We sell floor-care goods under our own label, and we lose customers who don't want to empty a dust bin after every run.
We need a robot vacuum cleaner with a docking tower that empties it, for homes with hard floors and low carpet.

1. Volume: 100,000 sets a year. Factory cost aim: 90 euros a set.
2. The robot passes under furniture that stands 110 mm off the floor and between chair legs 420 mm apart. It picks up dirt along a skirting board.
3. It crosses door sills up to 15 mm high.
4. It maps rooms up to 7 m long, also in the dark, and notices what it bumps into.
5. It drives at 0.25 m/s or faster, and cleans for at least 30 minutes at full power on one charge.
6. It carries at least 0.35 litres of dust. The tower stores at least 2.5 litres, and nobody touches loose dust.
7. It goes home, charges and is emptied without help.
8. The tower is at most 300 mm wide and 420 mm high, lid shut. Tower and docked robot together take at most 600 mm from front to back.
9. The whole set weighs at most 7.5 kg.
10. The tower runs from any 230 V household socket, earthed or not. Emptying is rated at 950 W. The set must pass IEC 60335-1 and 60335-2-2.
11. The owner can take out whatever picks up the dirt by hand, to clear hair from it.
12. We are a plastics moulder with a hand assembly line. We have no paint shop, and the line takes at most three screw diameters.

# The design

**What the numbers ask for**

Three loads matter. The robot has to push itself along against its own brushes, which I estimate at 6 N. The tower has to hold the suction of a 950 W vacuum motor, which reaches 22 kPa when the air is blocked. And the robot has to meet the tower's air mouth and contacts on a bare floor, with nobody to straighten it.

**A tower the robot backs up to**

The robot could drive onto a plate and be emptied from below. The plate would be one more moulding about as long as the robot, and the cost aim rules it out. Instead the robot stays on the floor and backs into a concave recess of radius 196, about 22 mm clear of its tail. Three infrared senders behind a window guide it in.

It stops against two posts. A sprung leaf in each post touches a 16 mm wide plate on the robot, and a rubber lip meets the bin's port. Both allow about 4 mm of sideways error. The leaves push back with about 0.9 N each and the lip with about 0.5 N, both estimates. That is 2.3 N in all, which the drag of the wheel trains has to hold. There is no latch. During emptying the suction pulls the robot in, with up to 70 x 21 mm x 0.022 MPa = 32 N.

**Stacking the tower and holding its suction**

The blower casing is 113 mm across and the bag chamber 234 x 107 mm. Side by side they need 347 mm of width, and one behind the other they break the 600 mm depth. So the blower stands below and the 3 litre throwaway bag above it.

A flat chamber wall 2.8 mm thick and 172 mm high, taken as a plate held at its four edges, would see 0.44 x 0.022 x (172/2.8)² = 37 MPa, which leaves ABS almost no margin. Upright flutes 13 mm deep stiffen both long walls. I estimate that they still bow by 1.4 mm. Their stress has yet to be worked out, above all over the inlet's flute, which ends at 275 mm and leaves the wall flat above it. The lid needs no catch, because suction presses it down with about 107 x 234 x 0.022 = 550 N.

The motor is a bought brushed one. A brushless motor would last longer, but 15 seconds a day is only 1.5 hours a year, so the cheaper one wins. It sits between rubber mounts in a casing of glass-filled, flame-retardant nylon. The shell, base, insert and chamber are flame-retardant ABS. Double insulation lets a two-core cord serve unearthed sockets.

**A cleaner under 110 mm**

The roller lies between the drive wheels, with the battery and main board ahead of it and the bin behind. The bin's room is about 104 x 115 x 40 mm, less the filter's bay: 0.42 litres. The fan sits behind the right wheel. Its 54 mm impeller reaches 57 m/s at the rim at 20,000 rpm, which should give about 2,100 Pa.

The roller is 40 mm across and 152 mm long, with three rubber blades and three bristle rows. Its housing swings on two pivots and rides on skids, so the blades keep wiping 1 mm into the floor line. A silicone bellows joins this moving housing to the fixed inlet.

**Finding the way**

A camera is blind in the dark. A laser behind the bumper would save the 19.5 mm turret but see only ahead. I use a bought ranging module with 8 m of range, turned by a belt on a 6804 bearing. Two coils carry its power across an air gap and its data returns as light, so no sliding contacts wear. The cap stands on three posts, which leave blind sectors that the map must fill as the robot turns.

The bumper floats on four posts and moves 4 mm aft. Two switches, set 45 degrees to each side, tell left, right and nose apart.

**Wheels and sills**

Each 70 mm wheel hangs on a 56 mm arm that is also its gear case, and drops 25 mm. The need is 6 N x 0.035 m / 2 = 0.105 N m a wheel. The drive is rated at 0.12 and peaks at 0.55. At that peak the last gear pair carries 0.55 / 0.0176 = 31 N, or 31 / (5 x 0.8 x 0.3) = 26 MPa at the tooth root. Acetal yields at about 65 MPa and moist nylon at 40. At the rated torque it is 6 MPa, against some 20 in fatigue. The 5 mm steel shaft runs in two bronze bushes. With half of a 3 kg robot on it, it sees 15 N x 11.4 mm / 12.3 mm³ = 14 MPa. Its step to 4.5 mm sees 15 x 7.5 / 8.9 = 13 MPa, about doubled by the notch, where the steel bears some 150 in fatigue.

The reduction is 61:1, so 82 rpm at the wheel gives 0.30 m/s. For sills, a ramp under the nose rises from 14 to 21 mm, and the bumper's lower edge stands at 20.5 mm.

**One set of gears for five drives**

Wheels, side brushes and roller need 61:1, 56:1 and 10:1. All five trains start with the same 12-tooth pinion and share one 48/12 cluster gear, which saves tools. In the wheel and roller trains acetal always meshes with nylon.

**Shapes that come out of the tool**

At this volume nearly everything is injection moulded. One cavity on a 45 second cycle makes a year's need in 1,250 hours. The deep tower shell takes 0.55 degrees of draft, so each side leans in by 3.4 mm. With no paint shop, the glossy top is a separate 2 mm acrylic disc, fed near the middle of its hidden face.

The tyre is moulded over its rim, which bonds it with no extra step. The roller's core, its blades and the scraper lip have one section along their length, so they are extruded. Gaskets are die-cut foam. Contacts are stamped, and the wheel shafts are cold headed.

Motors, cells, sensors, bearing, filter, bag, cord and power supply are bought.

**Leads, assembly and upkeep**

In the robot, each drive unit, sensor module and microswitch has its own plug on the main board; the parts of the laser unit share one. The leads to the laser and buttons lie in loops, so the upper shell can be tilted up while they are plugged in.

The caster goes into the chassis from below. The rest is filled from above: cliff sensors, wheel units, roller unit, side drives, board and fan. The bin slides in from behind, the bumper is hung on its posts, and the obstacle sensors follow. The upper shell goes on with eight screws from below, then the battery and side brushes. The tower is built from its base up, and the shell drops over it.

The owner pulls off the roller's guard by hand and swings the roller out. The bin slides out at the back. A side brush takes one screw.

The bag is pulled up out of its rails. Left open, its 32 mm inlet would spill dust, so a rubber flap hangs behind the collar. The air pushes it inward during emptying. Then it falls shut, and if the bag is tipped, the dust presses it onto the collar.

**Against the brief**

- Cost: not costed. Quotes for parts, tools and labour have to show the 90 euros before tools are ordered. The bare-floor dock, the brushed motors, the shared gears and the lack of paint serve it.
- Under furniture: met, 97 mm. Between chair legs: met, 372 mm over the bristles.
- Skirting: met along a straight wall. The bristles pass the flank by about 10 mm.
- Sills of 15 mm: missed on paper, and to be tested. Even with the belly lifted onto the sill, the 28 mm caster roller meets the edge 78 degrees from its lowest point, so it needs a run-up. The tyre meets it at 55 degrees, and climbs only if its tread blocks hook on: plain grip would have to reach tan 55° = 1.4, too much for rubber. It needs runners under the nose, which lift the caster higher before it meets the edge, and deeper tread blocks, both sized by trial.
- Mapping 7 m in the dark: met by the module's range. Bumps: met ahead, between 20 and 75 mm above the floor. Missed above that: a bar that clears the deck can strike the turret, which has no switch. Its cap must give way to a push and trip one, at the cost of another plug.
- Speed: met on hard floors, 0.30 m/s. Not shown on low carpet: the drag there has to be measured, and above 2 x 0.12 / 0.035 = 6.9 N the wheels need stronger motors.
- Running time: met with a new pack. 37 Wh / 61 W is 36 minutes with every drive at its rating. An aged pack may fall short, and does below 30.5 / 37.4 = 82% of its capacity, so it needs 18650 cells that hold more.
- Dust: both volumes met, 0.42 litres in the robot and a 3 litre bag. That is only about seven full bins. No contact with loose dust: missed in upkeep, since the bin's filter is cleaned by hand. It needs a clean grip, though its top lies in the dusty room under the lid, and a price at which it is thrown away uncleaned. The bag shuts itself with its flap; whether hair can hold that ajar is to be tested.
- Docking, charging and emptying: to be tested. The weak spots are the 4 mm of sideways error, the missing latch and the lip's 1 mm overlap above the port.
- Tower: met, 255 mm wide and 366.5 mm high. Depth with the robot: met, 543 mm including the cord's grommet.
- Mass: met on the estimate, 6.6 kg, with no ballast in the tower.
- Supply: met at 230 V and 950 W wherever the CEE 7/17 plug fits, earthed or not; charging can be switched off meanwhile. It doesn't fit British sockets, so sets for Britain and Ireland get the same cord with a BS 1363 plug. Swiss and many Italian sockets need their own plugs too. 950 W / 230 V is 4.1 A, so the British plug's fuse is 5 A. Safety standards: to be tested.
- Hair: met for the roller; missed for the side brushes, which need a screwdriver. Their hubs must snap onto the shafts instead, with a hold to be found by test.
- Paint and screws: met, with no paint and diameters of 2.2, 2.9 and 3 mm.

The robot's own suction is modest, and it is the first thing I would measure. The bellows also needs a test under the tower's suction.

The model below doesn't have the runners and deeper treads, the turret's switch, the filter's clean grip, the snap-on brush hubs, the larger cells or the other countries' plugs yet. They hold up release, and so do the costing, sums and tests named above.

design.py (build123d, millimetres) builds the pieces and their assembly, and ends with product, the parts list, where each made piece names the folder of its shop programs. Its other words: bodies: what moves as one, the first standing still; joins: how the copies of a body hold; joints: a tree, each at 0 in the pose drawn; stops: copies that meet at the end of a range; couples: gears, screws, belts and cables; followers: pushed along until they touch; springs: their two ends; cables: drawn only; order: each copy with the way it comes from, and how far; show: about six seconds of the product at work; bends: pressed aside as the other moves; limbs: a latch, tab or flap that bends as part of its piece; yearly: how many are made in a year; spec: the ratings, loads, sizes and flows of such a product; drives: what moves each axis. Part 1 of 5:

FILE: design.py
"""Laser robot vacuum, docked at its self-emptying tower. x is forward, y the robot's left, z up."""

import math
from contextlib import contextmanager

from build123d import *


# ---- Mouldings and screws
WALL = 2.2
DRAFT = 0.6  # degrees; the upright walls lean by it
SLOPE = math.tan(math.radians(DRAFT))
BIG, SMALL = 2.9, 2.2  # thread-forming pan-head screws for plastics
PIN_SEAT, PIN_FLOOR = 1.97, 0.9  # a 2 mm pin is pressed in
PILOT = {BIG: 2.3, SMALL: 1.75}
CLEAR = {BIG: 3.2, SMALL: 2.5}
BOSS = {BIG: 6.0, SMALL: 4.8}
GATE_ROOM, PANEL_GATE = 0.6, -10  # the room that a gate mark is given, and the top panel's gate

# ---- Robot, outside
BODY_R = 175
BELLY, BELLY_R = 11, 153  # ground clearance, and where the underside starts to rise
FLOOR = BELLY + 2.8
HEM = 19  # lower edge of the side wall
DECK = 75.5
CEILING = DECK - WALL
SKIRT_R, NOSE_R = 174.4, 167.5  # the upper shell behind and inside the bumper
SKIRT_END, NOSE_HEM = -6, 66
PANEL_R, PANEL_T = 162, 2
SEAM, STRIP_FOOT = 32, 20.5  # the top of the bumper's lower strip, and its edge, which clears a step of 20
WINDOW_Z, WINDOW_H, WINDOW_ARC, WINDOW_R, WINDOW_T = 53.5, 27, 83, 173.7, 1
GRILLE_X, GRILLE_PITCH, GRILLE_ROWS, GRILLE_COLUMNS, GRILLE_Z = -76, (5.8, 4), 10, 9, 32
LASER_X, CAP_R, CAP_TOP, COLLAR_R, COLLAR_TOP = 66, 42, 97, 40, 79
CAP_POST_R, CAP_POST_HALF, CAP_BLEND, CAP_POSTS = 36.5, 2.9, 2.5, (60, 180, 300)
HOOD_R, LENS_Z, LENS_Y, LENS_D, LASER_TURN = 31, 85, 12.5, 9, -13
BUTTON_AT, BUTTON_D = (55, -65), 33
BRUSH_X, BRUSH_Y, BRUSH_R, BRUSH_TURN = 94, 103, 83, -14  # the tufts pass the flank by 10
CASTER_X, CASTER_R, TRAIL = 138, 14, 6
WHEEL_R, WHEEL_W, WHEEL_Y = 35, 18, 116

# ---- Robot, inside: places of screws and modules
WELLS = [(x, side * y) for x, y in ((138, 53), (-30, 157), (-50, 75), (-137, 77)) for side in (1, -1)]
WELL_TOP = 58
GUIDES = [(x, side * y) for x, y in ((137, 71), (9, 158)) for side in (1, -1)]
BUMP, BUMP_SIDEWAYS, BUMPER_IN, FLANGE_R, STRIP_SCREW_R = 4, (1.5, 2.5), 172, 166.8, 169.6  # a hit on the flank moves the bumper 1.5 aft and 2.5 across
STRIP_SCREWS = (-79, -52, -25, 0, 25, 52, 79)
BUMP_SWITCH_R, BUMP_SWITCH_TURN, BUMP_SWITCH_Z = 163.4, 45, 30.1  # each looks outward, and feels its own side and the nose
LEAF_X, LEAF_Z, LEAF_T, LEAF_SCREW_X, LEAF_ARM, LEAF_LEAN = 160.5, 46, 0.4, 151, 44, 5
EYES, EYE_Z = [(156, -79), (155, -33), (149, -12), (149, 12), (155, 33)], 45  # obstacle sensors: radius and bearing; the first watches the wall
REAR_EYE, REAR_EYE_Z, REAR_WINDOW = (-128, 92, 190), 58, (79, 96, 62.5, 69.5)  # the docking receivers look aft and 10 degrees inward
CLIFF_WINDOWS = [(160, 11, -90), (159, 55.5, 90)]  # radius, bearing and turn; the front pair looks down 25 ahead of the caster
CLIFF_Z, CLIFF_REACH, FRONT_CLIFF_PILOT = 22, 11.5, 5
BAY_X, BAY_L, BAY_W, BAY_TOP, BAY_SCREW_Y = 74.3, 73.4, 75.2, 34, 45.5
PACK_L, PACK_W, PACK_FOOT, PACK_KEY_Y, BLADE_TIP = 72.2, 73.8, 14.4, -20, 28  # four 18650 cells side by side; aft of them 5.4 for the protection board and the receptacle
BOARD_X, BOARD_Z, BOARD_L, BOARD_W, BOARD_T = 94, 39.5, 72, 112, 1.6
BOARD_HOLES = [(x, y) for x in (-31, 31) for y in (-51, 51)]
SOCKETS = {  # on the main board: the middle of each, and its turn; every motor, sensor and switch has a plug of its own
    "roller": (-31, 39.3, 90), "battery": (-30.5, 23.3, 90), "charge": (-31, 11.7, 90), "left dock": (-31, 3.6, 90), "right dock": (-31, -5.5, 90), "laser": (-31, -21.6, 90), "fan": (-30.5, -40, 90),
    "speaker": (6.5, 51, 0), "buttons": (6.5, -51, 0), "wall": (24.5, -21.5, 90),
    **{f"{hand} {name}": (x, side * y, turn) for hand, side in (("left", 1), ("right", -1)) for name, x, y, turn in (
        ("wheel", -20.5, 51, 0), ("drop", -10.2, 51, 0), ("brush", -2.9, 51, 0), ("side cliff", 17, 51, 0), ("far eye", 24.5, 38.5, 90), ("bump", 24.5, 30.3, 90), ("front cliff", 31, 38.5, 90), ("near eye", 31, 29.3, 90))}}
BATTERY_LEAD, BLADE_EARS, BLADE_SEAT = (41.4, SOCKETS["battery"][1]), [(0, 11.5), (0, -11.5)], 40.7
KEY_BOARD_Z, KEY_SCREW, KEY_X, KEY_SOCKET = 60, 27, 8, (27, -11)
RIBS = [(-137.8, -136.2, 56, 73), (-50.8, -49.2, 56, 110), (-152, -141, 76.2, 77.8), (112, 156, 23.2, 24.8), (110, 134, 50.2, 51.8), (121.3, 122.9, 50, 95), (137.2, 138.8, 42, 68)]
SOCKET_R, SOCKET_TOP, STEM_TOP = 21.5, 35, 52  # the caster's stem runs greased in a long sleeve
STEM_SEAT, KNOCK_RING = SOCKET_TOP - 3.3, SOCKET_TOP - 2.7
SPEAKER_AT, SPEAKER_EAR, SPEAKER_Z = (-92, 102), 19, 19
CONTACT_Y, CONTACT_R, CONTACT_SCREW_R, CONTACT_FOOT, CONTACT_WINDOW = 66.5, 173.9, 167, 56, (57.8, 74.1, 55.2, 69.8)  # the plates lie flush with the skirt
CONTACT_TURN = 180 - math.degrees(math.asin(CONTACT_Y / SKIRT_R))

# ---- Gears: module, teeth, profile shift
PINION, FIRST_BIG, FIRST_SMALL = (0.5, 12, 0.3), (0.5, 48, -0.3), (0.6, 12, 0.3)
SECOND_BIG, SECOND_SMALL, AXLE_GEAR = (0.6, 50, -0.3), (0.8, 12, 0.3), (0.8, 44, -0.3)
BRUSH_GEAR, IDLER, ROLLER_GEAR = (0.6, 42, -0.3), (0.6, 38, -0.3), (0.6, 30, 0.3)
FACE, CLUSTER = 3.5, 9  # width of a large wheel, length of a cluster
GATE_PAD, AXLE_GATE, IDLER_GATE = 2.2, 8, 5.5  # a pad on the web carries the gate clear of the thrust face
PLATE, SEAT, CASE_H, COVER_T = 2, 3, 13, 1.8  # a gear case, measured from the motor's face
MOTOR_D, MOTOR_L, MOTOR_HOLES = 24.4, 30.8, 17  # size 370 can, M3 holes
ROLLER_MOTOR_D, ROLLER_MOTOR_L = 27.7, 38  # size 385 can
PINION_FACE, PINION_BORE, PINION_AT = 4.6, 4.9, 2.6  # a pinion is pressed on until the shaft meets the end of its bore


def apart(a, b):
    """Centre distance of two gears."""
    return a[0] * (a[1] + b[1]) / 2


# ---- Wheel module
FIRST_AT = apart(PINION, FIRST_BIG)
SECOND_AT = FIRST_AT + apart(FIRST_SMALL, SECOND_BIG)
ARM = SECOND_AT + apart(SECOND_SMALL, AXLE_GEAR)
PIVOT_Z, ARM_Y, NOSE, HEEL = 30, 126.5, 15.4, 21.5
ARM_RISE = math.degrees(math.asin((WHEEL_R - PIVOT_Z) / ARM))
PIVOT_X = ARM * math.cos(math.radians(ARM_RISE))
ARM_SWING, HORN, HORN_R, PEG_D = 26, 34, 4.5, 4
ARM_SCREWS = [(-10, 0), (ARM + HEEL + 2.4, 0)]
HEEL_WEB = 4.6
SLEEVE_D, TRUNNION_D = 28.4, 8
WELL_X, WELL_Y, ROOF = (-42, 75), (102.6, 147), 60
WELL_EARS = [(-47, 112), (-14, 151.7), (80, 121)]
SLOT_END = PIVOT_X - (ROOF - PIVOT_Z) * math.tan(math.radians(ARM_SWING / 2)) - HORN_R / math.cos(math.radians(ARM_SWING / 2))
SPRING_Y, SPRING_D, SPRING_WIRE, HOOK_X = 139, 5.5, 0.7, -20
PEG_X, PEG_Z = PIVOT_X + HORN * math.sin(math.radians(ARM_SWING / 2)), PIVOT_Z + HORN * math.cos(math.radians(ARM_SWING / 2))
SPRING_L = PEG_X - HOOK_X - PEG_D
PLUNGER, PRESSED, SWITCH_TRAVEL, SWITCH_H, SWITCH_PEG = 2.4, 1.5, 2.1, 5.8, (-5, 3.25)  # long-stroke microswitch: it trips at 0.8; holes 6.5 apart
DROP_SWITCH = (SLOT_END - PLUNGER + PRESSED - 0.6, 128.7, ROOF)

# ---- Side brush drive
BRUSH_CASE_Z, BRUSH_CASE_H, BRUSH_CASE_TURN = 14, 20, -80
BRUSH_FIRST_Z, BRUSH_CLUSTER_Z, BRUSH_PINION_AT = 2.6, 7.8, 4.5  # wheels that don't mesh stay 0.8 apart in height, whatever their end play
BRUSH_PIN_Y = apart(PINION, FIRST_BIG) / 2
BRUSH_PIN_X = math.sqrt(apart(FIRST_SMALL, BRUSH_GEAR) ** 2 - BRUSH_PIN_Y**2)
BRUSH_MOTOR_X = BRUSH_PIN_X + apart(PINION, FIRST_BIG) * math.cos(math.radians(30))
BRUSH_EARS = [(BRUSH_PIN_X - 3, side * 26.5) for side in (1, -1)]
HUB_Z, TUFT_D, TUFT_SOCKET, TUFT_TURNS = 7.4, 2.4, (2.5, 15, 25), (0, 120, 240)  # a socket's diameter, floor and mouth

# ---- Roller
ROLLER_R, ROLLER_Z, ROLLER_HALF, TUNNEL_R, TUNNEL_HALF, TUNNEL_FOOT = 20, 19, 76, 21.5, 83, -13.5  # blades and bristles wipe the floor by 1
FLOAT_X, FLOAT_Y, FLOAT_DROP, FLOAT_SWING = 49, 59, 1.5, 6  # on a level floor the guard's skids carry it
GUARD_UNDER, GUARD_NOSE, LIP_HALF = TUNNEL_FOOT - 2, (33.5, -7.7), 79
FLOAT_SCREW = (FLOAT_X + 5.6, FLOAT_Y + 3.6)
TRAIN = 135  # the gear train's direction in its case
IDLER_AT = apart(ROLLER_GEAR, IDLER)
ROLLER_FIRST_AT = IDLER_AT + apart(IDLER, FIRST_SMALL)
ROLLER_MOTOR_AT = ROLLER_FIRST_AT + apart(PINION, FIRST_BIG)
CASE_EARS, CASE_EAR_Y = [(12, 28), (30, 12)], 76
LATCHES = [(1, 36), (1, -36), (-1, 52), (-1, -52)]
BARB_Z = 1.65
INLET_HALF, INLET_Z, SPIGOT_X = 32, (26, 40), -27
FRAME_X, FRAME_HALF, FRAME_TOP, FRAME_COLLAR, FOLD = -39.1, 44, 48, 3, 4  # the fixed mouth, and the depth of the bellows' folds
CORE_R, CORE_HEX, ROWS = 11, 9, 6

# ---- Bin and fan
BIN_FRONT, BIN_HALF, BIN_FOOT, BIN_TOP, BIN_WALL, BIN_NOTCH = -43.4, 54, 21.6, 64, 2, 70
SEAT_X, POCKET_HALF, PORT_HALF, PORT_Z, SILL, GRIP_Z = -163, 36, 28, (42, 56), 38.5, 32
FLAP_PEGS, FLAP_PEG_Z, FLAP_HINGE, INLET_PEG_Z, INLET_HINGE = (-24, 0, 24), 61, 58, 47.5, 43
HOOK_AT, HOOK_W, HOOK_T, HOOK_Y, HOOK_CATCH, HOOK_BARB, HOOK_NOTCH = -147, 7, 1.3, 52.4, 53.5, 0.5, 3  # the lid's two snap hooks
LATCH_X = -140
FAN_AT, FAN_Z, FAN_TOP, IMPELLER_R, VOLUTE_AT, VOLUTE_R = (-90, -101), 40, 56, 27, (2.8, 2.5), 32.5
IMPELLER_PLATE, FAN_SHAFT_END = (FAN_TOP - 4.1, FAN_TOP - 1.7), FAN_TOP - 9.3
FAN_EARS = [(-34.5, 16), (-5, -35.5), (41, 12)]
FAN_FACE, OUTLET_HALF, OUTLET_Z, FAN_MOTOR_EAR, FAN_MOTOR_Z = 44.4, 24, (26, 38), 19, 66
LUG_R, LUG_OUT, LUG_W, LUG_GAP, LUG_BORE, HINGE_L, LID_SWING, BIN_LUG_Y = 2.6, 3.2, 9, 0.3, 2.2, 30, 105, 14  # both lids' hinges

# ---- Laser unit
LASER_Z, LASER_EAR_R, LASER_MOTOR, LASER_MOTOR_TURN, COLLAR_PILOT = 58, 44, 44, 225, 33.9
RACE_Z, TABLE_Z, BELT_Z, BELT_D, GROOVE_R, PULLEY_R = 61, 69, 71, 1.5, 29.5, 3.3  # bearing 6804
COIL_LEAD, ROTOR_LEAD = (0, -5.2), (7.3, 0)
HOOD_SCREWS, RANGER_SCREWS, RANGER_Z = [(-22, 0), (0, 24), (0, -24)], [(-10, 12), (-10, -12)], 77

# ---- Tower, about its own centre; the docked robot's axis lies DOCK ahead of it
DOCK = 256
TOWER_W, TOWER_D, TOWER_R, TOWER_WALL = 255, 186, 58, 3.2
FOOT_H, TOWER_FOOT, TOWER_TOP, LID_Z, LID_TOP = 2, 5, 360.5, 361, 366.5  # the shell reaches down to the floor
RECESS_R, RECESS_HALF, RECESS_TOP, LAMP_Z = 196, 96, 145, 158
BEACON_HALF, BEACON_Z, BEACON_FACET, BEACON_LEAN = 71, (93, 132), 39, 8
LEDGE_X, LEDGE_Z, MOUTH_HALF, MOUTH_Z, MOUTH_X = 68, (27, 91), 41.5, (34, 85), 55
POST_X, POST_HALF, POST_FOOT = 92.4, 5.8, 40  # the robot backs up against the posts
VENT_AT, VENT_PITCH, VENT_COLUMNS, VENT_ROWS = (-26, 88), 5, 6, 8

# ---- Tower, inside
TONGUE_X, TONGUE_Z, TONGUE_T, TONGUE_BEND, TONGUE_FREE = 84.6, 45.5, 0.25, 35, 7  # free, a nose stands 1.8 further out: it presses with 0.9 N, and springs back from being pushed flush
NOZZLE_R, PORT_TOP, SEAL_T, SEAL_FLARE, SEAL_PRESS = SKIRT_R + 4.6, 61.5, 0.9, (5, 3.4), 0.3
DUCT_BACK, DUCT_FRONT, DUCT_Y, DUCT_HALF, DUCT_Z, BAG_INLET_Z, BAG_INLET_D = 27, 48, 67, 19, 51, 315, 32
DUCT_EARS = [(DUCT_Y + side * 36, BAG_INLET_Z) for side in (1, -1)]
INSERT_EARS = [(-51, 21), (51, 21), (-51, 77), (40, 139)]
BEACON_BOARD, BEACON_HOLES = (41, 120), [(-28, 18), (28, 18)]
LANE_PITCH, LANE_SLOT, BAFFLE_T = 3.2, 2.2, 1.9  # three senders; two baffles cut their light into a left half, a right half and a middle lane of 12 degrees
CHAMBER_X, CHAMBER_HALF, CHAMBER_FLOOR, CHAMBER_SHELF, CHAMBER_RIM = (-83, 24), 117, 172, 344, 362.2
SHELL_SCREWS = [(37, y) for y in (-100, -35, 35, 100)]
MOUNT_X, SUPPLY_AT, CONTROL_AT, BAG_SENSOR = 31, (-72, 240), (2, 240), (-27, 300)
SUPPLY_HOLES = [(y, z) for y in (-22, 22) for z in (-32, 32)]
CONTROL_HOLES = [(y, z) for y in (-28, 28) for z in (-36, 36)]
DOCK_SOCKETS = {"mains": (-16, -35, 0), "supply mains": (0, -35, 0), "blower": (16, -35, 0), "supply": (-27, 22, 90), "contacts": (27, 24, 90), "beacon": (27, 12, 90), "bag": (-10, 36, 0), "lamp": (10, 36, 0)}
BEACON_SOCKET = (0, 19)
CHAMBER_WALL, CASING_WALL = 2.8, 3
FLUTE_DEPTH, FLUTE_HALF, FLUTE_TOP = 13, 5, 341  # upright flutes bear the suction on the chamber's two long walls: y and top of each
REAR_FLUTES, FRONT_FLUTES = [(y, FLUTE_TOP) for y in (-57, -19, 19, 57)], [(y, FLUTE_TOP) for y in (-72, -9, 17)] + [(70, 275)]
BASE_SCREWS = [(y, 10) for y in (-30, 30)]
BLOWER_X, CASING_R, CASING_FLOOR, CASING_TOP, BLOWER_Z, BLOWER_TOP = -30, 56.6, 40, 166, 47, 160
BLOWER_LEAD = (37, 21)
CASING_EARS = [(x, y) for x in (-22, 22) for y in (-58, 58)]
CASING_FEET = [(0, 31), (-27, -16), (27, -16)]
LID_LUG_Y, CORD_Y, CORD_Z, PLUG_R = 30, 50, 12, 18.25
FEET = [(x, y) for x in (-62, 48) for y in (-98, 98)]
TOWER_DRAFT = 0.55
TOWER_LEAN = (TOWER_TOP - TOWER_FOOT) * math.tan(math.radians(TOWER_DRAFT))
LID_AXIS_X = -TOWER_D / 2 + TOWER_LEAN - LUG_OUT

# ---- The sockets' nets, pin by pin
WIRING = {
    "battery": "BAT BAT NTC GND GND", "charge": "DOCK GND", "fan": "VM GND FAN_SET FAN_SPEED", "roller": "VM ROLLER +3V3 GND ROLLER_HALL", "laser": "+5V LASER +5V COIL +3V3 GND RANGE +3V3 GND INDEX",
    "speaker": "SOUND_A SOUND_B", "buttons": "+3V3 GND START HOME", "wall": "EMIT GND WALL",
    **{f"{hand} {name}": nets.replace("_", f"{hand[0].upper()}_") for hand in ("left", "right") for name, nets in (
        ("wheel", "_A _B +3V3 GND _HALL"), ("drop", "GND _DROP"), ("brush", "_FEED _BRUSH"), ("bump", "GND _BUMP"), ("dock", "+3V3 GND _DOCK"),
        ("near eye", "EMIT GND _EYE1"), ("far eye", "EMIT GND _EYE2"), ("front cliff", "EMIT GND _CLIFF1"), ("side cliff", "EMIT GND _CLIFF2"))},
    "mains": "LIVE NEUTRAL", "supply mains": "NEUTRAL FUSED", "blower": "NEUTRAL SWITCHED", "supply": "+19V GND", "contacts": "CHARGE GND", "beacon": "+5V LANE1 LANE2 LANE3", "bag": "+5V GND BAG", "lamp": "LAMP LAMP_RETURN"}
PLUGS = {"PH": (2, 6), "XH": (2.5, 7), "XA": (2.5, 7.6), "VH": (7.92, 11)}  # JST series: pitch, height
SERIES = {"battery": "XH", "roller": "XA", "fan": "XH", "lamp": "XH", "mains": "VH", "supply mains": "VH", "blower": "VH"}  # the others are PH; the battery's plug and the indicator's fit no other socket


# ======================================================================= sketches
def polar(r, angle, x=0, y=0):
    return x + r * math.cos(math.radians(angle)), y + r * math.sin(math.radians(angle))


def moved(points, x=0, y=0, turn=0):
    """Points turned about the origin, then shifted."""
    return [polar(math.hypot(*p), turn + math.degrees(math.atan2(p[1], p[0])), x, y) for p in points]


def sides(points):
    return [(x, side * y) for side in (1, -1) for x, y in points]


def outline(*corners):
    """A face through corners (x, y) or (x, y, radius)."""
    if sum(a[0] * b[1] - a[1] * b[0] for a, b in zip(corners, corners[1:] + corners[:1])) < 0:
        corners = corners[::-1]
    spots, edges = [], []
    for k, corner in enumerate(corners):
        at, r = Vector(*corner[:2]), sum(corner[2:])
        back, on = ((Vector(*corners[n % len(corners)][:2]) - at).normalized() for n in (k - 1, k + 1))
        half = math.radians(back.get_angle(on)) / 2
        spots.append((at + back * r / math.tan(half), at + on * r / math.tan(half)) if r else (at, at))
        if r:
            edges.append(Edge.make_three_point_arc(spots[-1][0], at + (back + on).normalized() * (r / math.sin(half) - r), spots[-1][1]))
    edges += [Edge.make_line(a[1], b[0]) for a, b in zip(spots, spots[1:] + spots[:1]) if (a[1] - b[0]).length > 1e-6]
    return upward(edges)


def upward(edges):
    face = Face(Wire(edges))
    return face if face.normal_at().Z > 0 else -face


def rect(x0, x1, y0, y1, r=0):
    return outline((x0, y0, r), (x1, y0, r), (x1, y1, r), (x0, y1, r))


def disc(d, x=0, y=0):
    return Face(Wire.make_circle(d / 2, Plane((x, y, 0))))


def discs(d, points):
    return [disc(d, *p) for p in points]


def hexagon(flats):
    return outline(*[polar(flats / math.sqrt(3), a) for a in range(0, 360, 60)])


def hull(*circles):
    """The outline of a band round circles (x, y, r), given anticlockwise."""
    pairs = list(zip(circles, circles[1:] + circles[:1]))
    ways = [math.degrees(math.atan2(b[1] - a[1], b[0] - a[0]) - math.acos((a[2] - b[2]) / math.dist(a[:2], b[:2]))) for a, b in pairs]
    edges = []
    for k, (a, b) in enumerate(pairs):
        wrap = (ways[k] - ways[k - 1]) % 360
        edges.append(Edge.make_three_point_arc(*[polar(a[2], ways[k - 1] + wrap * f, *a[:2]) for f in (0, 0.5, 1)]))
        edges.append(Edge.make_line(polar(a[2], ways[k], *a[:2]), polar(b[2], ways[k], *b[:2])))
    return upward(edges)


def sector(r0, r1, a0, a1):
    arcs = [Edge.make_three_point_arc(*[polar(r, a) for a in (a0, (a0 + a1) / 2, a1)]) for r in (r0, r1)]
    return upward(arcs + [Edge.make_line(polar(r0, a), polar(r1, a)) for a in (a0, a1)])


def spokes(r0, r1, width, count, start=0):
    return [rect(r0, r1, -width / 2, width / 2).rotate(Axis.Z, start + 360 * k / count) for k in range(count)]


def teeth(gear):
    """A spur gear's outline, 20 degrees, with 0.16 modules of backlash to a pair; one tooth lies on +x."""
    m, z, shift = gear
    base, root, tip = m * z / 2 * math.cos(math.radians(20)), m * (z / 2 - 1.25 + shift), m * (z / 2 + 1 + shift)
    involute = lambda a: math.tan(a) - a
    thick = (math.pi / 2 + 2 * shift * math.tan(math.radians(20)) - 0.08) / z + involute(math.radians(20))
    start = max(base, root)
    flank = [(r, math.degrees(thick - involute(math.acos(base / r)))) for r in (start, (start + tip) / 2, tip)]
    edges = []
    for k in range(z):
        rise, fall = ([polar(r, 360 * k / z + way * a) for r, a in flank] for way in (-1, 1))
        gap = [polar(root, 360 * k / z + flank[0][1]), polar(root, 360 * (k + 1) / z - flank[0][1])]
        edges += [Edge.make_three_point_arc(*rise), Edge.make_line(rise[2], fall[2]), Edge.make_three_point_arc(*fall[::-1]), Edge.make_line(*gap)]
        if root < base:
            edges += [Edge.make_line(fall[0], gap[0]), Edge.make_line(gap[1], polar(base, 360 * (k + 1) / z - flank[0][1]))]
    return upward(edges)


# ======================================================================= features
XY, YZ, XZ = Plane.XY, Plane.YZ, Plane.XZ
CUT, KEEP = Mode.SUBTRACT, Mode.INTERSECT


def upright(turn, x=0, y=0):
    """An upright sketch plane whose normal points along that bearing."""
    return Plane((x, y, 0), x_dir=polar(1, turn + 90), z_dir=polar(1, turn))


def prism(sketch, start, end, draft=DRAFT, on=XY):
    """Solids from a sketch between two levels; they narrow toward the end by the draft."""
    solids = []
    for face in [f for part in (sketch if isinstance(sketch, list) else [sketch]) for f in part.faces()]:
        level, way = on.offset(start), on.z_dir * (end - start)
        solid = Solid.extrude(level.location * face, way)
        if draft:
            flanks = [f for f in solid.faces() if abs(f.normal_at().dot(on.z_dir)) < 0.5]
            solid = solid.draft(flanks, Plane(level.origin, z_dir=way), draft)
        solids.append(solid)
    return solids


def block(sketch, start, end, draft=DRAFT, on=XY):
    (solid,) = prism(sketch, start, end, draft, on)
    return solid


def spun(*profile, arc=360):
    """A solid of revolution about z from corners (r, z), centred on +x if it is less than a turn."""
    return Solid.revolve(XZ.location * outline(*profile), arc, Axis.Z).rotate(Axis.Z, -arc / 2 if arc < 360 else 0)


groups = []


@contextmanager
def together():
    """The features of this block go in at one stroke: first all that add, then all that cut."""
    groups.append({Mode.ADD: [], CUT: []})
    yield
    for mode, solids in groups.pop().items():
        if solids:
            add(solids, mode=mode)


def feature(solids, mode=Mode.ADD):
    if groups:
        groups[-1][mode] += solids
    else:
        add(solids, mode=mode)


def pad(sketch, start, end, draft=DRAFT, on=XY):
    feature(prism(sketch, start, end, draft, on))


def pocket(sketch, start, end, draft=DRAFT, on=XY):
    feature(prism(sketch, start, end, draft, on), CUT)


def turned(*profile, at=((0, 0),), mode=Mode.ADD, on=XY):
    solid = spun(*profile)
    feature([on.location * Pos(*p) * solid for p in at], mode)


def holes(points, d, start, end, on=XY):
    pocket(discs(d, points), start, end, DRAFT * (abs(end - start) > 6), on)


def posts(points, root, top, d, on=XY):
    pad(discs(d + 2 * SLOPE * abs(top - root), points), root, top, on=on)


def pilots(points, top, floor, screw, on=XY):
    """Blind pilot holes with a lead-in."""
    r, way = PILOT[screw] / 2, math.copysign(1, floor - top)
    turned((0, top), (r + 0.3, top), (r, top + 0.3 * way), (r - SLOPE * abs(top - floor), floor), (0, floor), at=points, mode=CUT, on=on)


def bosses(points, root, top, screw=BIG, floor=None, d=None, on=XY):
    """Screw bosses, cored down to floor or to 1 above their root."""
    posts(points, root, top, d or BOSS[screw], on)
    pilots(points, top, root + math.copysign(1, top - root) if floor is None else floor, screw, on)


def pillars(points, root, top, screw=BIG, d=None, on=XY):
    """Tall bosses: a pilot from the top, and cored from the other side of the wall."""
    way = math.copysign(1, top - root)
    bosses(points, root, top, screw, top - 11 * way, d, on)
    holes(points, BOSS[screw] - 2.6, root - 6 * way, top - 12.5 * way, on)


def key_ribs(places, root, top):
    """A rib beside each boss. Its tip stands in the notch of the part that is screwed on, and clocks it."""
    lean = SLOPE * abs(top - root)
    pad([place * rect(-5 - lean, -1.7, -0.6 - lean, 0.6 + lean) for place in places], root, top)
    pad([place * rect(-4.9, -3.2, -0.55, 0.55) for place in places], top, top + math.copysign(1.3, top - root), 0)


def key_notch():
    return rect(-6, -3, -0.62, 0.62)


def fixed_knuckles(axis_x, axis_z, y, way):
    """The middle knuckles of two hinges that begin at y, beside a wall that lies toward way in x."""
    shape = disc(2 * LUG_R, axis_x, axis_z) + outline((axis_x, axis_z), (axis_x, axis_z - LUG_R), *[(axis_x + way * (LUG_OUT + 1.5), axis_z - drop) for drop in (4.2, 0)])
    for side in (1, -1):
        span = side * (y + LUG_W + LUG_GAP), side * (y + HINGE_L - LUG_W - LUG_GAP)
        pad(shape, *span, 0, XZ)
        pocket(disc(PIN_SEAT, axis_x, axis_z), *span, 0, XZ)


def lid_knuckles(axis_x, axis_z, y, way, lean, rib=0):
    """A lid's two knuckles at each hinge. Their tails stop it on the wall, which lies lean further off down there."""
    tip = 1.3
    tail = (LUG_OUT + lean - tip) / math.sin(math.radians(LID_SWING - 90))
    neck = [(0, 0), (LUG_OUT + 1.5 + rib, 0), *[(LUG_OUT + 1.5 + rib, 2)] * bool(rib), (LUG_OUT + 1.5, 4.6), (2.5, 4.6), (0, LUG_R)]
    shape = hull((axis_x, axis_z, LUG_R), (axis_x - way * tail, axis_z, tip)) + outline(*[(axis_x + way * x, axis_z + z) for x, z in neck])
    for side in (1, -1):
        for start in (y, y + HINGE_L - LUG_W):
            plan = rect(axis_x - 25, axis_x + 25, side * start, side * (start + LUG_W))
            feature([block(shape, -90, 90, 0, XZ) & block(plan, axis_z, axis_z + up, 1) for up in (5, -3)])
        pocket(disc(LUG_BORE, axis_x, axis_z), side * (y - 1), side * (y + HINGE_L + 1), 0, XZ)


# ======================================================================= robot: chassis and skin
RIM_R, RAMP_R, RAMP_ARC = 171.3, 159.5, 45
BAY_SCREWS = sides([(BAY_X, BAY_SCREW_Y)])
EYE_POSTS = [polar(*eye) for eye in EYES]
EYE_FRAMES = [Rot(0, 0, a) * Pos(r, 0) for r, a in EYES]
CLIFFS = [(x, side * y, side * (a + turn)) for r, a, turn in CLIFF_WINDOWS for x, y in [polar(-CLIFF_REACH, a + turn, *polar(r, a))] for side in (1, -1)]  # their screws
BUMP_FRAMES = [Rot(0, 0, side * BUMP_SWITCH_TURN) * Pos(BUMP_SWITCH_R, 0) for side in (1, -1)]
STRIP_POSTS = [polar(STRIP_SCREW_R, a) for a in STRIP_SCREWS]
BOARD_POSTS = moved(BOARD_HOLES, BOARD_X)
BRUSH_POSTS = sides(moved(BRUSH_EARS, BRUSH_X, BRUSH_Y, BRUSH_CASE_TURN))
FAN_POSTS = moved(FAN_EARS, *FAN_AT)
SPEAKER_POSTS = moved([(SPEAKER_EAR, 0), (-SPEAKER_EAR, 0)], *SPEAKER_AT, 45)
LASER_POSTS = [polar(LASER_EAR_R, a) for a in (0, 90, 180, 270)]
CAP_SCREWS = [polar(CAP_POST_R, a) for a in CAP_POSTS]
KEY_SCREWS = [(KEY_SCREW, 0), (-KEY_SCREW, 0)]
CONTACT_POSTS = sides([polar(CONTACT_SCREW_R, CONTACT_TURN)])
REAR_EYE_POSTS = sides([REAR_EYE[:2]])
REAR_EYE_FRAMES = [Pos(*p) * Rot(0, 0, side * REAR_EYE[2]) for p, side in zip(REAR_EYE_POSTS, (1, -1))]
KEY_FRAMES = [Pos(*BUTTON_AT) * Rot(0, 0, turn) * Pos(-KEY_SCREW, 0) for turn in (0, 180)]


def switch_pegs(x, y):
    return [(x + SWITCH_PEG[0], y + way * SWITCH_PEG[1]) for way in (1, -1)]


def wheel_well(side, inset=0):
    return rect(WELL_X[0] + inset, WELL_X[1] - inset, side * (WELL_Y[0] + inset), side * (WELL_Y[1] - inset), 4 - inset)


def battery_bay(grow=0):
    return rect(BAY_X - BAY_L / 2 - grow, BAY_X + BAY_L / 2 + grow, -BAY_W / 2 - grow, BAY_W / 2 + grow, 1 + grow)


def battery_ears(grow=0):
    return hull(*[(x, y, 5.2 + grow) for x, y in BAY_SCREWS])


def pivot_seats(side):
    """Half-round seats for a wheel arm's sleeve and trunnion."""
    pocket(disc(SLEEVE_D + 0.3, PIVOT_X, PIVOT_Z), -side * (WELL_Y[0] - 0.5), -side * (WELL_Y[0] + 3), 0, XZ)
    pocket(disc(TRUNNION_D + 0.3, PIVOT_X, PIVOT_Z), -side * (WELL_Y[1] - 3), -side * (WELL_Y[1] + 0.5), 0, XZ)


def make_chassis():
    root, bay_front = BELLY + 1, FRAME_X + 2.4
    tall = [(BOARD_POSTS, BOARD_Z, BIG), (BRUSH_POSTS, BRUSH_CASE_Z + BRUSH_CASE_H - 2, BIG), (FAN_POSTS, FAN_Z, BIG), (EYE_POSTS, EYE_Z, SMALL)]
    with BuildPart() as chassis:
        with together():
            # walls that stand on the floor: wheel wells, bumper arc, bin bay
            pad([wheel_well(side) - wheel_well(side, 2.5) for side in (1, -1)], root, PIVOT_Z)
            pad([sector(161, 163, *arc) for arc in ((-45, -17.5), (-7.5, 7.5), (17.5, 45))], root + 3, 29.5)
            pad([rect(-158, bay_front, BIN_HALF + 0.7, BIN_HALF + 3.1) + rect(FRAME_X - 0.02, bay_front, -BIN_HALF - 3.1, BIN_HALF + 3.1) + rect(-59.5, bay_front, -BIN_HALF - 3.1, -BIN_HALF - 0.7),
                 rect(-158, -120.5, -BIN_HALF - 3.1, -BIN_HALF - 0.7)], root, 52)
            pocket(rect(FRAME_X - 1, bay_front + 1, 3.5 - FRAME_HALF, FRAME_HALF - 3.5), 53, 17)
            pad([rect(-166, BIN_FRONT - 3, y - 0.8, y + 0.8) for y in (-30, 30)], root, BIN_FOOT - 0.05)
            for side in (1, -1):  # a channel for the inlet frame; the bin stops on its back
                back = rect(BIN_FRONT - (BIN_TOP - root) * SLOPE, FRAME_X - 2.05, side * (FRAME_HALF - 3.5), side * (FRAME_HALF + 2))
                pad(back + rect(BIN_FRONT, FRAME_X + 1, side * (FRAME_HALF + 0.1), side * (FRAME_HALF + 2)), root, INLET_Z[1])
            pad([rect(x - 0.9, x + 0.9, BIN_HALF - 0.4, BIN_HALF + 2) for x in (-135, -60)], root, 34)  # they keep the bin against the fan's gasket
            pad([rect(x0, x1, side * y0, side * y1) for x0, x1, y0, y1 in RIBS for side in (1, -1)] + [sector(157, 158.8, a, a + 44) for a in (104, -148)], root, 21)
            # roller: pivot saddles and rests
            pad([rect(FLOAT_X - 5, FLOAT_SCREW[0] - 2, side * (FLOAT_Y + 0.3), side * (FLOAT_Y + 2.7)) for side in (1, -1)], root, ROLLER_Z + 2.2)
            pad([rect(-34, -32, side * 66, side * 78) for side in (1, -1)], root, ROLLER_Z - 1 - (FLOAT_X + 34) * math.sin(math.radians(FLOAT_DROP)))
            # battery bay and caster socket
            pad(battery_bay(WALL), root, BAY_TOP + WALL, 1)
            pad(battery_ears(2), root, 17, 1)
            pad(disc(2 * (SOCKET_R + WALL), CASTER_X), root, SOCKET_TOP, 1)
            # screw wells and seats for the bumper switches
            posts(WELLS, root, WELL_TOP, 10.4)
            for frame in BUMP_FRAMES:
                pad(frame * rect(SWITCH_PEG[0] - 1.3, SWITCH_PEG[0] + 1.3, -6, 6), root, BUMP_SWITCH_Z)
                pad([frame * peg for peg in discs(2.09, switch_pegs(0, 0))], BUMP_SWITCH_Z, BUMP_SWITCH_Z + 5)
            for x, y, turn in CLIFFS:
                pad(Pos(x, y) * Rot(0, 0, turn) * rect(CLIFF_REACH - 9.8, CLIFF_REACH + 9.8, -6.3, 6.3, 1), root, CLIFF_Z - 1)
            # bosses
            bosses(sides(WELL_EARS), root, PIVOT_Z, floor=15.5)
            posts([c[:2] for c in CLIFFS[:2]], root, CLIFF_Z, BOSS[SMALL])
            bosses([c[:2] for c in CLIFFS[2:]], root, CLIFF_Z, SMALL, floor=14.5)
            posts(sides([FLOAT_SCREW]), root, ROLLER_Z + 2.2, BOSS[BIG])
            posts(SPEAKER_POSTS, root, SPEAKER_Z, BOSS[SMALL])
            posts(GUIDES, root, SEAM - 0.2, 7.4)
            pad([Pos(*guide) * (rect(-6, 6, -0.9, 0.9) + rect(-0.9, 0.9, -6, 6)) for guide in GUIDES], root, SEAM - 0.2)  # the bumper's tongues slide on these
            key_ribs(EYE_FRAMES, root, EYE_Z)
            bosses(GUIDES, SEAM - 0.2, SEAM + 2.3, floor=16, d=5.4)
            for points, top, screw in tall:
                bosses(points, root, top, screw, top - 11)
            turned((BELLY_R, root), (BELLY_R, 0), (RIM_R + 5, 0), (RIM_R + 5, HEM + 3.2), mode=CUT)
        with together():
            # the dished floor; its front is set back for the bumper's travel
            turned((0, BELLY), (BELLY_R, BELLY), (RIM_R, HEM), (RIM_R, HEM + WALL), (RIM_R - 0.8, HEM + WALL), (BELLY_R + 1.8, FLOOR), (0, FLOOR))
            pocket(sector(NOSE_R, BODY_R, -93, 93), BELLY, SEAM, 0)
            # a ramp lifts the nose onto a step
            feature([spun((RAMP_R - 2.5, FLOOR), (NOSE_R, HEM + 1), (NOSE_R, 23.5), (NOSE_R - 1.5, 23.5), (RAMP_R - 2.5, 15.2), arc=2 * RAMP_ARC)])
            feature([spun((RAMP_R - 1, 12.9), (NOSE_R + 0.5, 21.7), (NOSE_R + 0.5, BELLY), (RAMP_R - 1, BELLY), arc=2 * RAMP_ARC)], CUT)
            posts([(CASTER_X, 0)], SOCKET_TOP - 1, STEM_TOP, 7.6)
            bosses([(LEAF_SCREW_X, 0)], SOCKET_TOP - 1, LEAF_Z)
            pad(rect(LEAF_X - 1.9, LEAF_X, -5, 5), SOCKET_TOP - 1, LEAF_Z - 3)
            posts(BAY_SCREWS, 16, 25, BOSS[BIG])
            bosses(moved(BLADE_EARS, *BATTERY_LEAD), BAY_TOP + 1, BLADE_SEAT, SMALL, floor=BAY_TOP + 1)
            # openings from below
            for points, top, screw in tall:
                holes(points, BOSS[screw] - 2.4, BELLY, top - 12.5)
            pocket(battery_bay(), BELLY, BAY_TOP, 1)
            pocket(battery_ears(), BELLY, 15, 1)
            pilots(BAY_SCREWS, 15, 23.5, BIG)
            pilots(SPEAKER_POSTS, SPEAKER_Z, FLOOR - 0.6, SMALL)
            pilots([c[:2] for c in CLIFFS[:2]], CLIFF_Z, CLIFF_Z - FRONT_CLIFF_PILOT, SMALL)
            pilots(sides([FLOAT_SCREW]), ROLLER_Z + 2.2, FLOOR - 0.6, BIG)
            turned((3, STEM_SEAT), (0, STEM_SEAT), (0, BELLY), (SOCKET_R, BELLY), (SOCKET_R - 0.4, SOCKET_TOP - WALL), (15.2, SOCKET_TOP - WALL), (15, KNOCK_RING),
                   (13.6, KNOCK_RING), (13.4, SOCKET_TOP - WALL), (4, SOCKET_TOP - WALL), at=[(CASTER_X, 0)], mode=CUT)  # the ring takes a knock on the fork
            pocket(disc(4.5, CASTER_X), STEM_TOP, STEM_SEAT, 0.5)
            holes(WELLS, 7.8, BELLY, WELL_TOP - WALL)
            holes(WELLS, CLEAR[BIG], WELL_TOP - 3, WELL_TOP)
            for side in (1, -1):
                pocket(wheel_well(side, 2.4) - rect(41, 80, side * 100, side * (ARM_Y - 1.5)), PIVOT_Z, BELLY - 1, 0.3)
                pivot_seats(side)
                pocket(hull((FLOAT_X, ROLLER_Z, 2.1), (FLOAT_X, ROLLER_Z + 3, 2.2)), -side * FLOAT_Y, -side * (FLOAT_Y + 3), 0, XZ)
            pocket(rect(-30.5, GUARD_NOSE[0] + 1.5, -TUNNEL_HALF - 4, TUNNEL_HALF + 18.3, 3), BELLY, FLOOR, 0)
            holes(sides([(BRUSH_X, BRUSH_Y)]), 11.6, BELLY, FLOOR)
            holes([SPEAKER_AT] + [polar(r, a + r * 6, *SPEAKER_AT) for r in (5, 10) for a in range(0, 360, 60)], 2.5, BELLY, FLOOR)
            for x, y, turn in CLIFFS:
                pocket(Pos(x, y) * Rot(0, 0, turn) * rect(CLIFF_REACH - 8.3, CLIFF_REACH + 8.3, -4.8, 4.8), CLIFF_Z + 2, BELLY - 1)
            pocket(Pos(*BATTERY_LEAD) * rect(-3.2, 3.2, -8, 8, 1), BAY_TOP - 1, BAY_TOP + WALL, 0)  # for the battery's socket
        pad(rect(BAY_X - BAY_L / 2 - 1, BAY_X - BAY_L / 2 + 3.4, PACK_KEY_Y - 1, PACK_KEY_Y + 1), BAY_TOP + 0.5, PACK_FOOT + 1)  # the pack goes in one way only
    return chassis.part


def shell_room():
    inner = SKIRT_R - WALL
    rear = spun((0, HEM - 1), (inner, HEM - 1), (inner - 0.6, CEILING, 2.8), (0, CEILING)) & block(rect(-200, SKIRT_END - 2.2, -200, 200), HEM - 1, CEILING)
    return rear + block(disc(2 * NOSE_R - 3.2), HEM - 1, CEILING)


def bin_notch():
    return block(rect(-190, -150, -BIN_HALF - 1.1, BIN_HALF + 1.1), HEM - 1, BIN_NOTCH)


def skirt(across):
    return math.sqrt(SKIRT_R**2 - across**2)


def make_upper_shell():
    grille = [(GRILLE_X + (c - (GRILLE_COLUMNS - 1) / 2 + r % 2 / 2 - 0.25) * GRILLE_PITCH[0], GRILLE_Z + r * GRILLE_PITCH[1]) for r in range(GRILLE_ROWS) for c in range(GRILLE_COLUMNS)]
    with BuildPart() as shell:
        turned((0, HEM), (SKIRT_R, HEM, 1.5), (SKIRT_R - 0.6, DECK, 5), (0, DECK))
        add(Part() + [block(rect(-200, SKIRT_END, -200, 200), NOSE_HEM, end) for end in (HEM, DECK)], mode=KEEP)
        turned((0, NOSE_HEM), (NOSE_R, NOSE_HEM), (NOSE_R - 0.1, DECK, 1), (0, DECK))
        add([shell_room(), bin_notch()], mode=CUT)
        with together():
            pocket(rect(SKIRT_END - 4, 0, -190, 190) & disc(2 * RIM_R + 1), HEM - 1, HEM + 2.6, 0)
            root = CEILING + 0.1
            bosses(WELLS, root, WELL_TOP, floor=CEILING)
            bosses(moved(LASER_POSTS, LASER_X), root, LASER_Z + PLATE, floor=CEILING)
            bosses(moved(KEY_SCREWS, *BUTTON_AT), root, KEY_BOARD_Z + 6, SMALL, floor=CEILING + 0.4)
            bosses(CONTACT_POSTS, root, CONTACT_FOOT, SMALL, floor=CEILING)
            bosses(REAR_EYE_POSTS, root, REAR_EYE_Z + 2, SMALL, floor=CEILING)
            key_ribs(REAR_EYE_FRAMES, root, REAR_EYE_Z + 2)
            key_ribs(KEY_FRAMES, root, KEY_BOARD_Z + 6)
            pad(sector(158, 159.6, -100, 100), root, CEILING - 5)
            turned((PANEL_R + 0.2, DECK - 0.5), (PANEL_R + 0.2, DECK), (PANEL_R + 0.4, DECK + 0.6), (PANEL_R + 1.2, DECK + 0.6), (PANEL_R + 2, DECK), (PANEL_R + 2, DECK - 0.5))  # seats the panel
            # ribs keep the switches on their pegs, and the inlet frame in its channel
            for frames, z in ((BUMP_FRAMES, BUMP_SWITCH_Z), ([Pos(*p) for p in sides([DROP_SWITCH[:2]])], DROP_SWITCH[2])):
                pad([frame * rect(-6, -0.5, -1, 1) for frame in frames], root, z + SWITCH_H + 0.2)
            pad(rect(FRAME_X - 2, FRAME_X, -8, 8), root, FRAME_TOP)
            # two ribs end the roller's float
            stop = ROLLER_Z + TUNNEL_R + WALL + FLOAT_X * math.sin(math.radians(FLOAT_SWING))
            pad([rect(-5, 5, y - 0.8, y + 0.8) for y in (-52, 52)], root, stop)
            pocket([disc(2 * COLLAR_PILOT + 0.5, LASER_X), disc(BUTTON_D + 0.8, *BUTTON_AT)], DECK, CEILING, 0)
            holes(moved(CAP_SCREWS, LASER_X), CLEAR[SMALL], DECK, CEILING)
            # room for the gate marks of the top panel and the laser's pulley
            holes([(PANEL_GATE, 0)], 8, DECK, DECK - GATE_ROOM)
            holes(moved([LASER_MOTOR_AT], LASER_X), 12, CEILING, CEILING + GATE_ROOM)
            for side in (1, -1):
                feature([block(disc(2.4, x, z), -side * (skirt(x) + 2), -side * (skirt(x) - 6), 0, XZ) for x, z in grille], CUT)
                for (y0, y1, z0, z1), r in ((REAR_WINDOW, 3), (CONTACT_WINDOW, 0.3)):
                    feature([block(rect(side * y0, side * y1, z0, z1, r), -skirt(y0) - 1, 4 - skirt(y1), on=YZ) - block(disc(2 * RIM_R - 2), HEM, DECK, 0)], CUT)
    return shell.part


def make_top_panel():
    with BuildPart() as panel:
        turned((0, 0), (PANEL_R, 0), (PANEL_R, PANEL_T, 0.5), (0, PANEL_T))
        pocket([disc(2 * COLLAR_R + 0.5, LASER_X), disc(BUTTON_D + 0.8, *BUTTON_AT)], 0, PANEL_T, 0)
        pocket(rect(LASER_X, LASER_X + COLLAR_R + GATE_ROOM, -2, 2), 0, 1.5, 0)  # room for the collar's gate mark
    return panel.part


def window_band(r0, r1, grow):
    """The band of the bumper's window, with round ends."""
    half = WINDOW_H / 2 + grow
    end = WINDOW_ARC - math.degrees(WINDOW_H / 2 / BODY_R)
    band = spun((r0, WINDOW_Z - half), (r1, WINDOW_Z - half), (r1, WINDOW_Z + half), (r0, WINDOW_Z + half), arc=2 * end)
    ring = spun((r0, SEAM), (r1, SEAM), (r1, DECK), (r0, DECK), arc=180)
    if grow:  # the bed's ends open sideways
        tips = [block(disc(2 * half - 0.1, polar(r0, end)[0], WINDOW_Z), side * 150, side * 180, 0, XZ) & ring for side in (1, -1)]
    else:
        tips = [block(disc(2 * half - 0.1, 0, WINDOW_Z), r0 - 5, r1 + 1, 0, upright(side * end)) & ring for side in (1, -1)]
    return band + tips


def make_bumper():
    with BuildPart() as bumper:
        add(spun((FLANGE_R, SEAM), (BODY_R, SEAM), (BODY_R - 0.45, DECK, 1.2), (BUMPER_IN + 0.45, DECK), (BUMPER_IN, SEAM + 2, 0.5), (FLANGE_R, SEAM + 2), arc=180))
        add(block(rect(0.01, 200, -200, 200), SEAM, DECK), mode=KEEP)
        add(window_band(WINDOW_R, BODY_R + 1, 0.2), mode=CUT)
        # four tongues float on the chassis' posts: their windows let the bumper go aft, across and round, and the spring centres it in their corners
        reach, (aft, across) = disc(2 * FLANGE_R + 4), BUMP_SIDEWAYS
        for x, y in GUIDES:
            tongue = rect(x - 6.5, 175, y - 8, y + 8, 3) if x > 100 else rect(x - 6.5, x + BUMP + 6.5, y - math.copysign(8, y), math.copysign(175, y), 3)
            pad(tongue & reach, SEAM, SEAM + 2, 0)
            pocket(hull((x, y, 2.75), (x + aft, y - across, 2.75), (x + BUMP, y, 2.75), (x + aft, y + across, 2.75)), SEAM, SEAM + 2, 0)
        holes(STRIP_POSTS, CLEAR[SMALL], SEAM, SEAM + 2)
        for _, angle in EYES:  # sensor openings behind the window
            way = 90 * round(angle / 90)
            across, out = polar(WINDOW_R, angle - way)[::-1]
            pocket(rect(across - 7, across + 7, WINDOW_Z - 7, WINDOW_Z + 3, 2), out + 7, out - 9, 1, upright(way))
    return bumper.part


def make_bumper_strip():
    out = BODY_R + 1.3
    with BuildPart() as strip:
        add(spun((FLANGE_R, SEAM), (FLANGE_R, SEAM - 2), (out - 2.6, SEAM - 2), (out - 2.45, STRIP_FOOT), (out - 0.15, STRIP_FOOT, 1.8), (out, SEAM, 0.5), arc=180))
        add(block(rect(0.01, 200, -200, 200), SEAM, HEM), mode=KEEP)
        posts(STRIP_POSTS, SEAM - 1, SEAM - 7.5, BOSS[SMALL])
        pilots(STRIP_POSTS, SEAM, SEAM - 6.5, SMALL)
    return strip.part


def make_bumper_window():
    with BuildPart() as window:
        add(window_band(WINDOW_R, WINDOW_R + WINDOW_T, 0))
    return window.part


def make_button():
    """One half of the round pad, on a springy arm."""
    r, foot, top = BUTTON_D / 2, KEY_BOARD_Z + 4.6, DECK + PANEL_T + 0.7
    with BuildPart() as button:
        pad(disc(2 * r) & rect(0.4, r + 1, -r - 1, r + 1), foot, top)
        fillet(button.faces().sort_by(Axis.Z)[-1].edges(), 0.5)
        pocket(disc(2 * r - 2.6) & rect(1.7, r, -r, r), foot, top - 1.5)
        pad(disc(2.8, KEY_X), top - 1, KEY_BOARD_Z + BOARD_T + 2.75)
        pad(rect(r - 1.2, KEY_SCREW, -2, 2), foot, foot + 1.1, 0)
        pad(disc(5.6, KEY_SCREW), KEY_BOARD_Z + BOARD_T, KEY_BOARD_Z + 6, 0)
        pad(Pos(KEY_SCREW, 0) * Rot(0, 0, 180) * (rect(-5.2, 0, -2, 2) - key_notch()), foot, KEY_BOARD_Z + 6, 0)
        holes([(KEY_SCREW, 0)], CLEAR[SMALL], KEY_BOARD_Z + BOARD_T, KEY_BOARD_Z + 6)
    return button.part


def make_battery_cover():
    with BuildPart() as cover, together():
        pad(battery_bay(-0.35), BELLY, BELLY + 1.8, 0)
        pad([rect(x - 0.6, x + 0.6, -34, 34) for x in (BAY_X - 22, BAY_X, BAY_X + 22)], BELLY + 1, PACK_FOOT, 0)
        pad(battery_ears(-0.35), BELLY, BELLY + 1.8, 0)
        pad(discs(9.7, BAY_SCREWS), BELLY + 1.8, 15, 0)
        holes(BAY_SCREWS, 6.4, BELLY, 13.4)
        holes(BAY_SCREWS, CLEAR[BIG], BELLY, 15)
    return cover.part

# ======================================================================= strips and contacts
def strip_path(start, heading, legs, radius, t):
    """The side view of a bent strip: legs are (straight length, bend angle), radius is inside."""
    at, ways, edges = Vector(*start), (1, -1), []
    normal = lambda a: Vector(*polar(1, a + 90))
    edges.append(Edge.make_line(*[at + normal(heading) * way * t / 2 for way in ways]))
    for length, bend in legs:
        on = at + Vector(*polar(length, heading))
        edges += [Edge.make_line(at + normal(heading) * way * t / 2, on + normal(heading) * way * t / 2) for way in ways]
        at = on
        if bend:
            r = math.copysign(radius + t / 2, bend)
            centre = at + normal(heading) * r
            edges += [Edge.make_three_point_arc(*[centre - normal(heading + bend * f) * (r - way * t / 2) for f in (0, 0.5, 1)]) for way in ways]
            heading += bend
            at = centre - normal(heading) * r
    edges.append(Edge.make_line(*[at + normal(heading) * way * t / 2 for way in ways]))
    return upward(edges)


PLATE_T, PLATE_W, PLATE_BEND, PLATE_LEGS = 0.5, 16, 0.5, [(9, 90), (12.9, 0)]
PLATE_START = CONTACT_R - CONTACT_SCREW_R - PLATE_T - PLATE_BEND - PLATE_LEGS[0][0]
TONGUE_W, TONGUE_R, TONGUE_START, TONGUE_HOLE, TONGUE_LEGS = 5, 1.5, -3.2, 2.4, [(9.3, TONGUE_BEND), (15.45, -2 * TONGUE_BEND), (11.7, 0)]
LEAF_W, LEAF_MID, LEAF_R, LEAF_TAB = 7, 6, 1.6, 8


def make_charge_plate():
    """Its origin is the screw's seat; the face toward +x stands in the shell's window, which clocks it."""
    with BuildPart() as plate:
        pad(strip_path((PLATE_START, PLATE_T / 2), 0, PLATE_LEGS, PLATE_BEND, PLATE_T), -PLATE_W / 2, PLATE_W / 2, 0, XZ)
        holes([(0, 0)], CLEAR[SMALL], 0, PLATE_T)
    return plate.part


def make_dock_contact():
    """A leaf with a nose; its origin is the screw's seat, and the nose stands up."""
    with BuildPart() as contact:
        pad(strip_path((TONGUE_START, TONGUE_T / 2), 0, TONGUE_LEGS, TONGUE_R, TONGUE_T), -TONGUE_W / 2, TONGUE_W / 2, 0, XZ)
        holes([(0, 0)], TONGUE_HOLE, 0, TONGUE_T)
    return contact.part


def make_bumper_spring():
    """A T-shaped leaf; its origin is the screw's seat."""
    x, top = LEAF_X - LEAF_SCREW_X + LEAF_T / 2, -LEAF_R - 1
    with BuildPart() as leaf:
        pad(strip_path((-4, LEAF_T / 2), 0, [(x + 4 - LEAF_R - LEAF_T / 2, -90), (2, 0)], LEAF_R, LEAF_T), -LEAF_TAB / 2, LEAF_TAB / 2, 0, XZ)
        for side in (1, -1):
            pad(strip_path((x, 0), side * 90, [(LEAF_MID, -side * LEAF_LEAN), (LEAF_ARM, 0)], LEAF_R, LEAF_T), top, top - LEAF_W, 0)
        holes([(0, 0)], CLEAR[BIG], 0, LEAF_T)
    return leaf.part


# ======================================================================= gears
def lighten(gear, hub, z0, z1):
    """Recesses a wheel's web to 1.7."""
    ring = disc(gear[0] * (gear[1] - 8.5)) - disc(hub)
    pocket(ring, z0, (z0 + z1) / 2 - 0.85, 5)
    pocket(ring, z1, (z0 + z1) / 2 + 0.85, 5)


def cluster(big, small):
    """A wheel and a pinion in one, to run on a 2 mm pin."""
    with BuildPart() as gear, together():
        pad(teeth(big), 0, FACE, 0)
        pad(teeth(small), FACE, CLUSTER, 0)
        lighten(big, small[0] * 16, 0, FACE)
        turned((0, 0), (1.3, 0), (1.05, 0.3), (1.05, CLUSTER), (0, CLUSTER), mode=CUT)
    return gear.part


def make_first_gear():
    return cluster(FIRST_BIG, FIRST_SMALL)


def make_second_gear():
    return cluster(SECOND_BIG, SECOND_SMALL)


def make_brush_cluster():
    return cluster(FIRST_BIG, PINION)


def make_motor_pinion():
    with BuildPart() as pinion, together():
        pad(teeth(PINION), 0, PINION_FACE, 0)
        pad(disc(4.2), PINION_FACE, PINION_BORE + 1, 3)
        turned((0, 0), (1.27, 0), (0.97, 0.3), (0.97, PINION_BORE), (0, PINION_BORE), mode=CUT)
    return pinion.part


def make_axle_gear():
    with BuildPart() as gear:
        with together():
            pad(teeth(AXLE_GEAR), 0, 5, 0)
            lighten(AXLE_GEAR, 9, 0, 5)
            pad(disc(8.8), 5, CLUSTER)
            turned((0, 0), (2.8, 0), (2.47, 0.4), (2.47, CLUSTER), (0, CLUSTER), mode=CUT)
        pad(disc(GATE_PAD, AXLE_GATE), 2, 0, 3)
    return gear.part


def make_idler():
    with BuildPart() as gear:
        with together():
            pad(teeth(IDLER), 0, FACE, 0)
            lighten(IDLER, 6, 0, FACE)
            pad(disc(4.4), FACE, CLUSTER)
            turned((0, 0), (1.3, 0), (1.05, 0.3), (1.05, CLUSTER), (0, CLUSTER), mode=CUT)
        pad(disc(GATE_PAD, IDLER_GATE), 2, 0, 3)
    return gear.part


def make_roller_gear():
    """Two journals, and a square that drives the roller; z as in its case."""
    top = SEAT + CLUSTER
    with BuildPart() as gear, together():
        pad(teeth(ROLLER_GEAR), top - FACE, top, 0)
        pad(disc(9.6), top - FACE, SEAT)
        pad(disc(8), SEAT, -4.6)
        pad(rect(-2.75, 2.75, -2.75, 2.75, 0.8), -4.6, -6.8, 0)
        pad(rect(-2.75, 2.75, -2.75, 2.75, 0.8), -6.8, -9.8, 10)  # tapered, so that the roller swings down and off
        pad(disc(6.4), top, top + 3.5)
        turned((0, top + 4), (2.3, top + 4), (2, -1.5), (1.4, -3.5), (1.3, -10), (0, -10), mode=CUT)
    return gear.part


def make_brush_gear():
    """The side brush's shaft: journal, square and screw hole below the wheel; z as in its case. The hub seats on the shoulder, and the square's end stands free."""
    shoulder, foot = HUB_Z + 3 - BRUSH_CASE_Z, HUB_Z + GATE_ROOM - BRUSH_CASE_Z
    with BuildPart() as gear, together():
        pad(teeth(BRUSH_GEAR), 2.6, 6.6, 0)
        lighten(BRUSH_GEAR, 9, 2.6, 6.6)
        pad(disc(7), 2.6, shoulder)
        pad(rect(-2.4, 2.4, -2.4, 2.4, 0.6), shoulder, foot)
        pad(disc(5.6), 6.6, BRUSH_CASE_H + 0.8)
        pilots([(0, 0)], foot, 1.5, SMALL)
        holes([(0, 0)], 3.2, BRUSH_CASE_H + 1, 3)
    return gear.part


# ======================================================================= wheel modules
def arm_outline(inset=0):
    return hull((0, 0, NOSE - inset), (ARM, 0, HEEL - inset))


def motor_seat(x, y, turn, top):
    holes([(x, y)], 6.5, 0, top)
    holes(moved([(0, MOTOR_HOLES / 2), (0, -MOTOR_HOLES / 2)], x, y, turn), 3.2, 0, top)
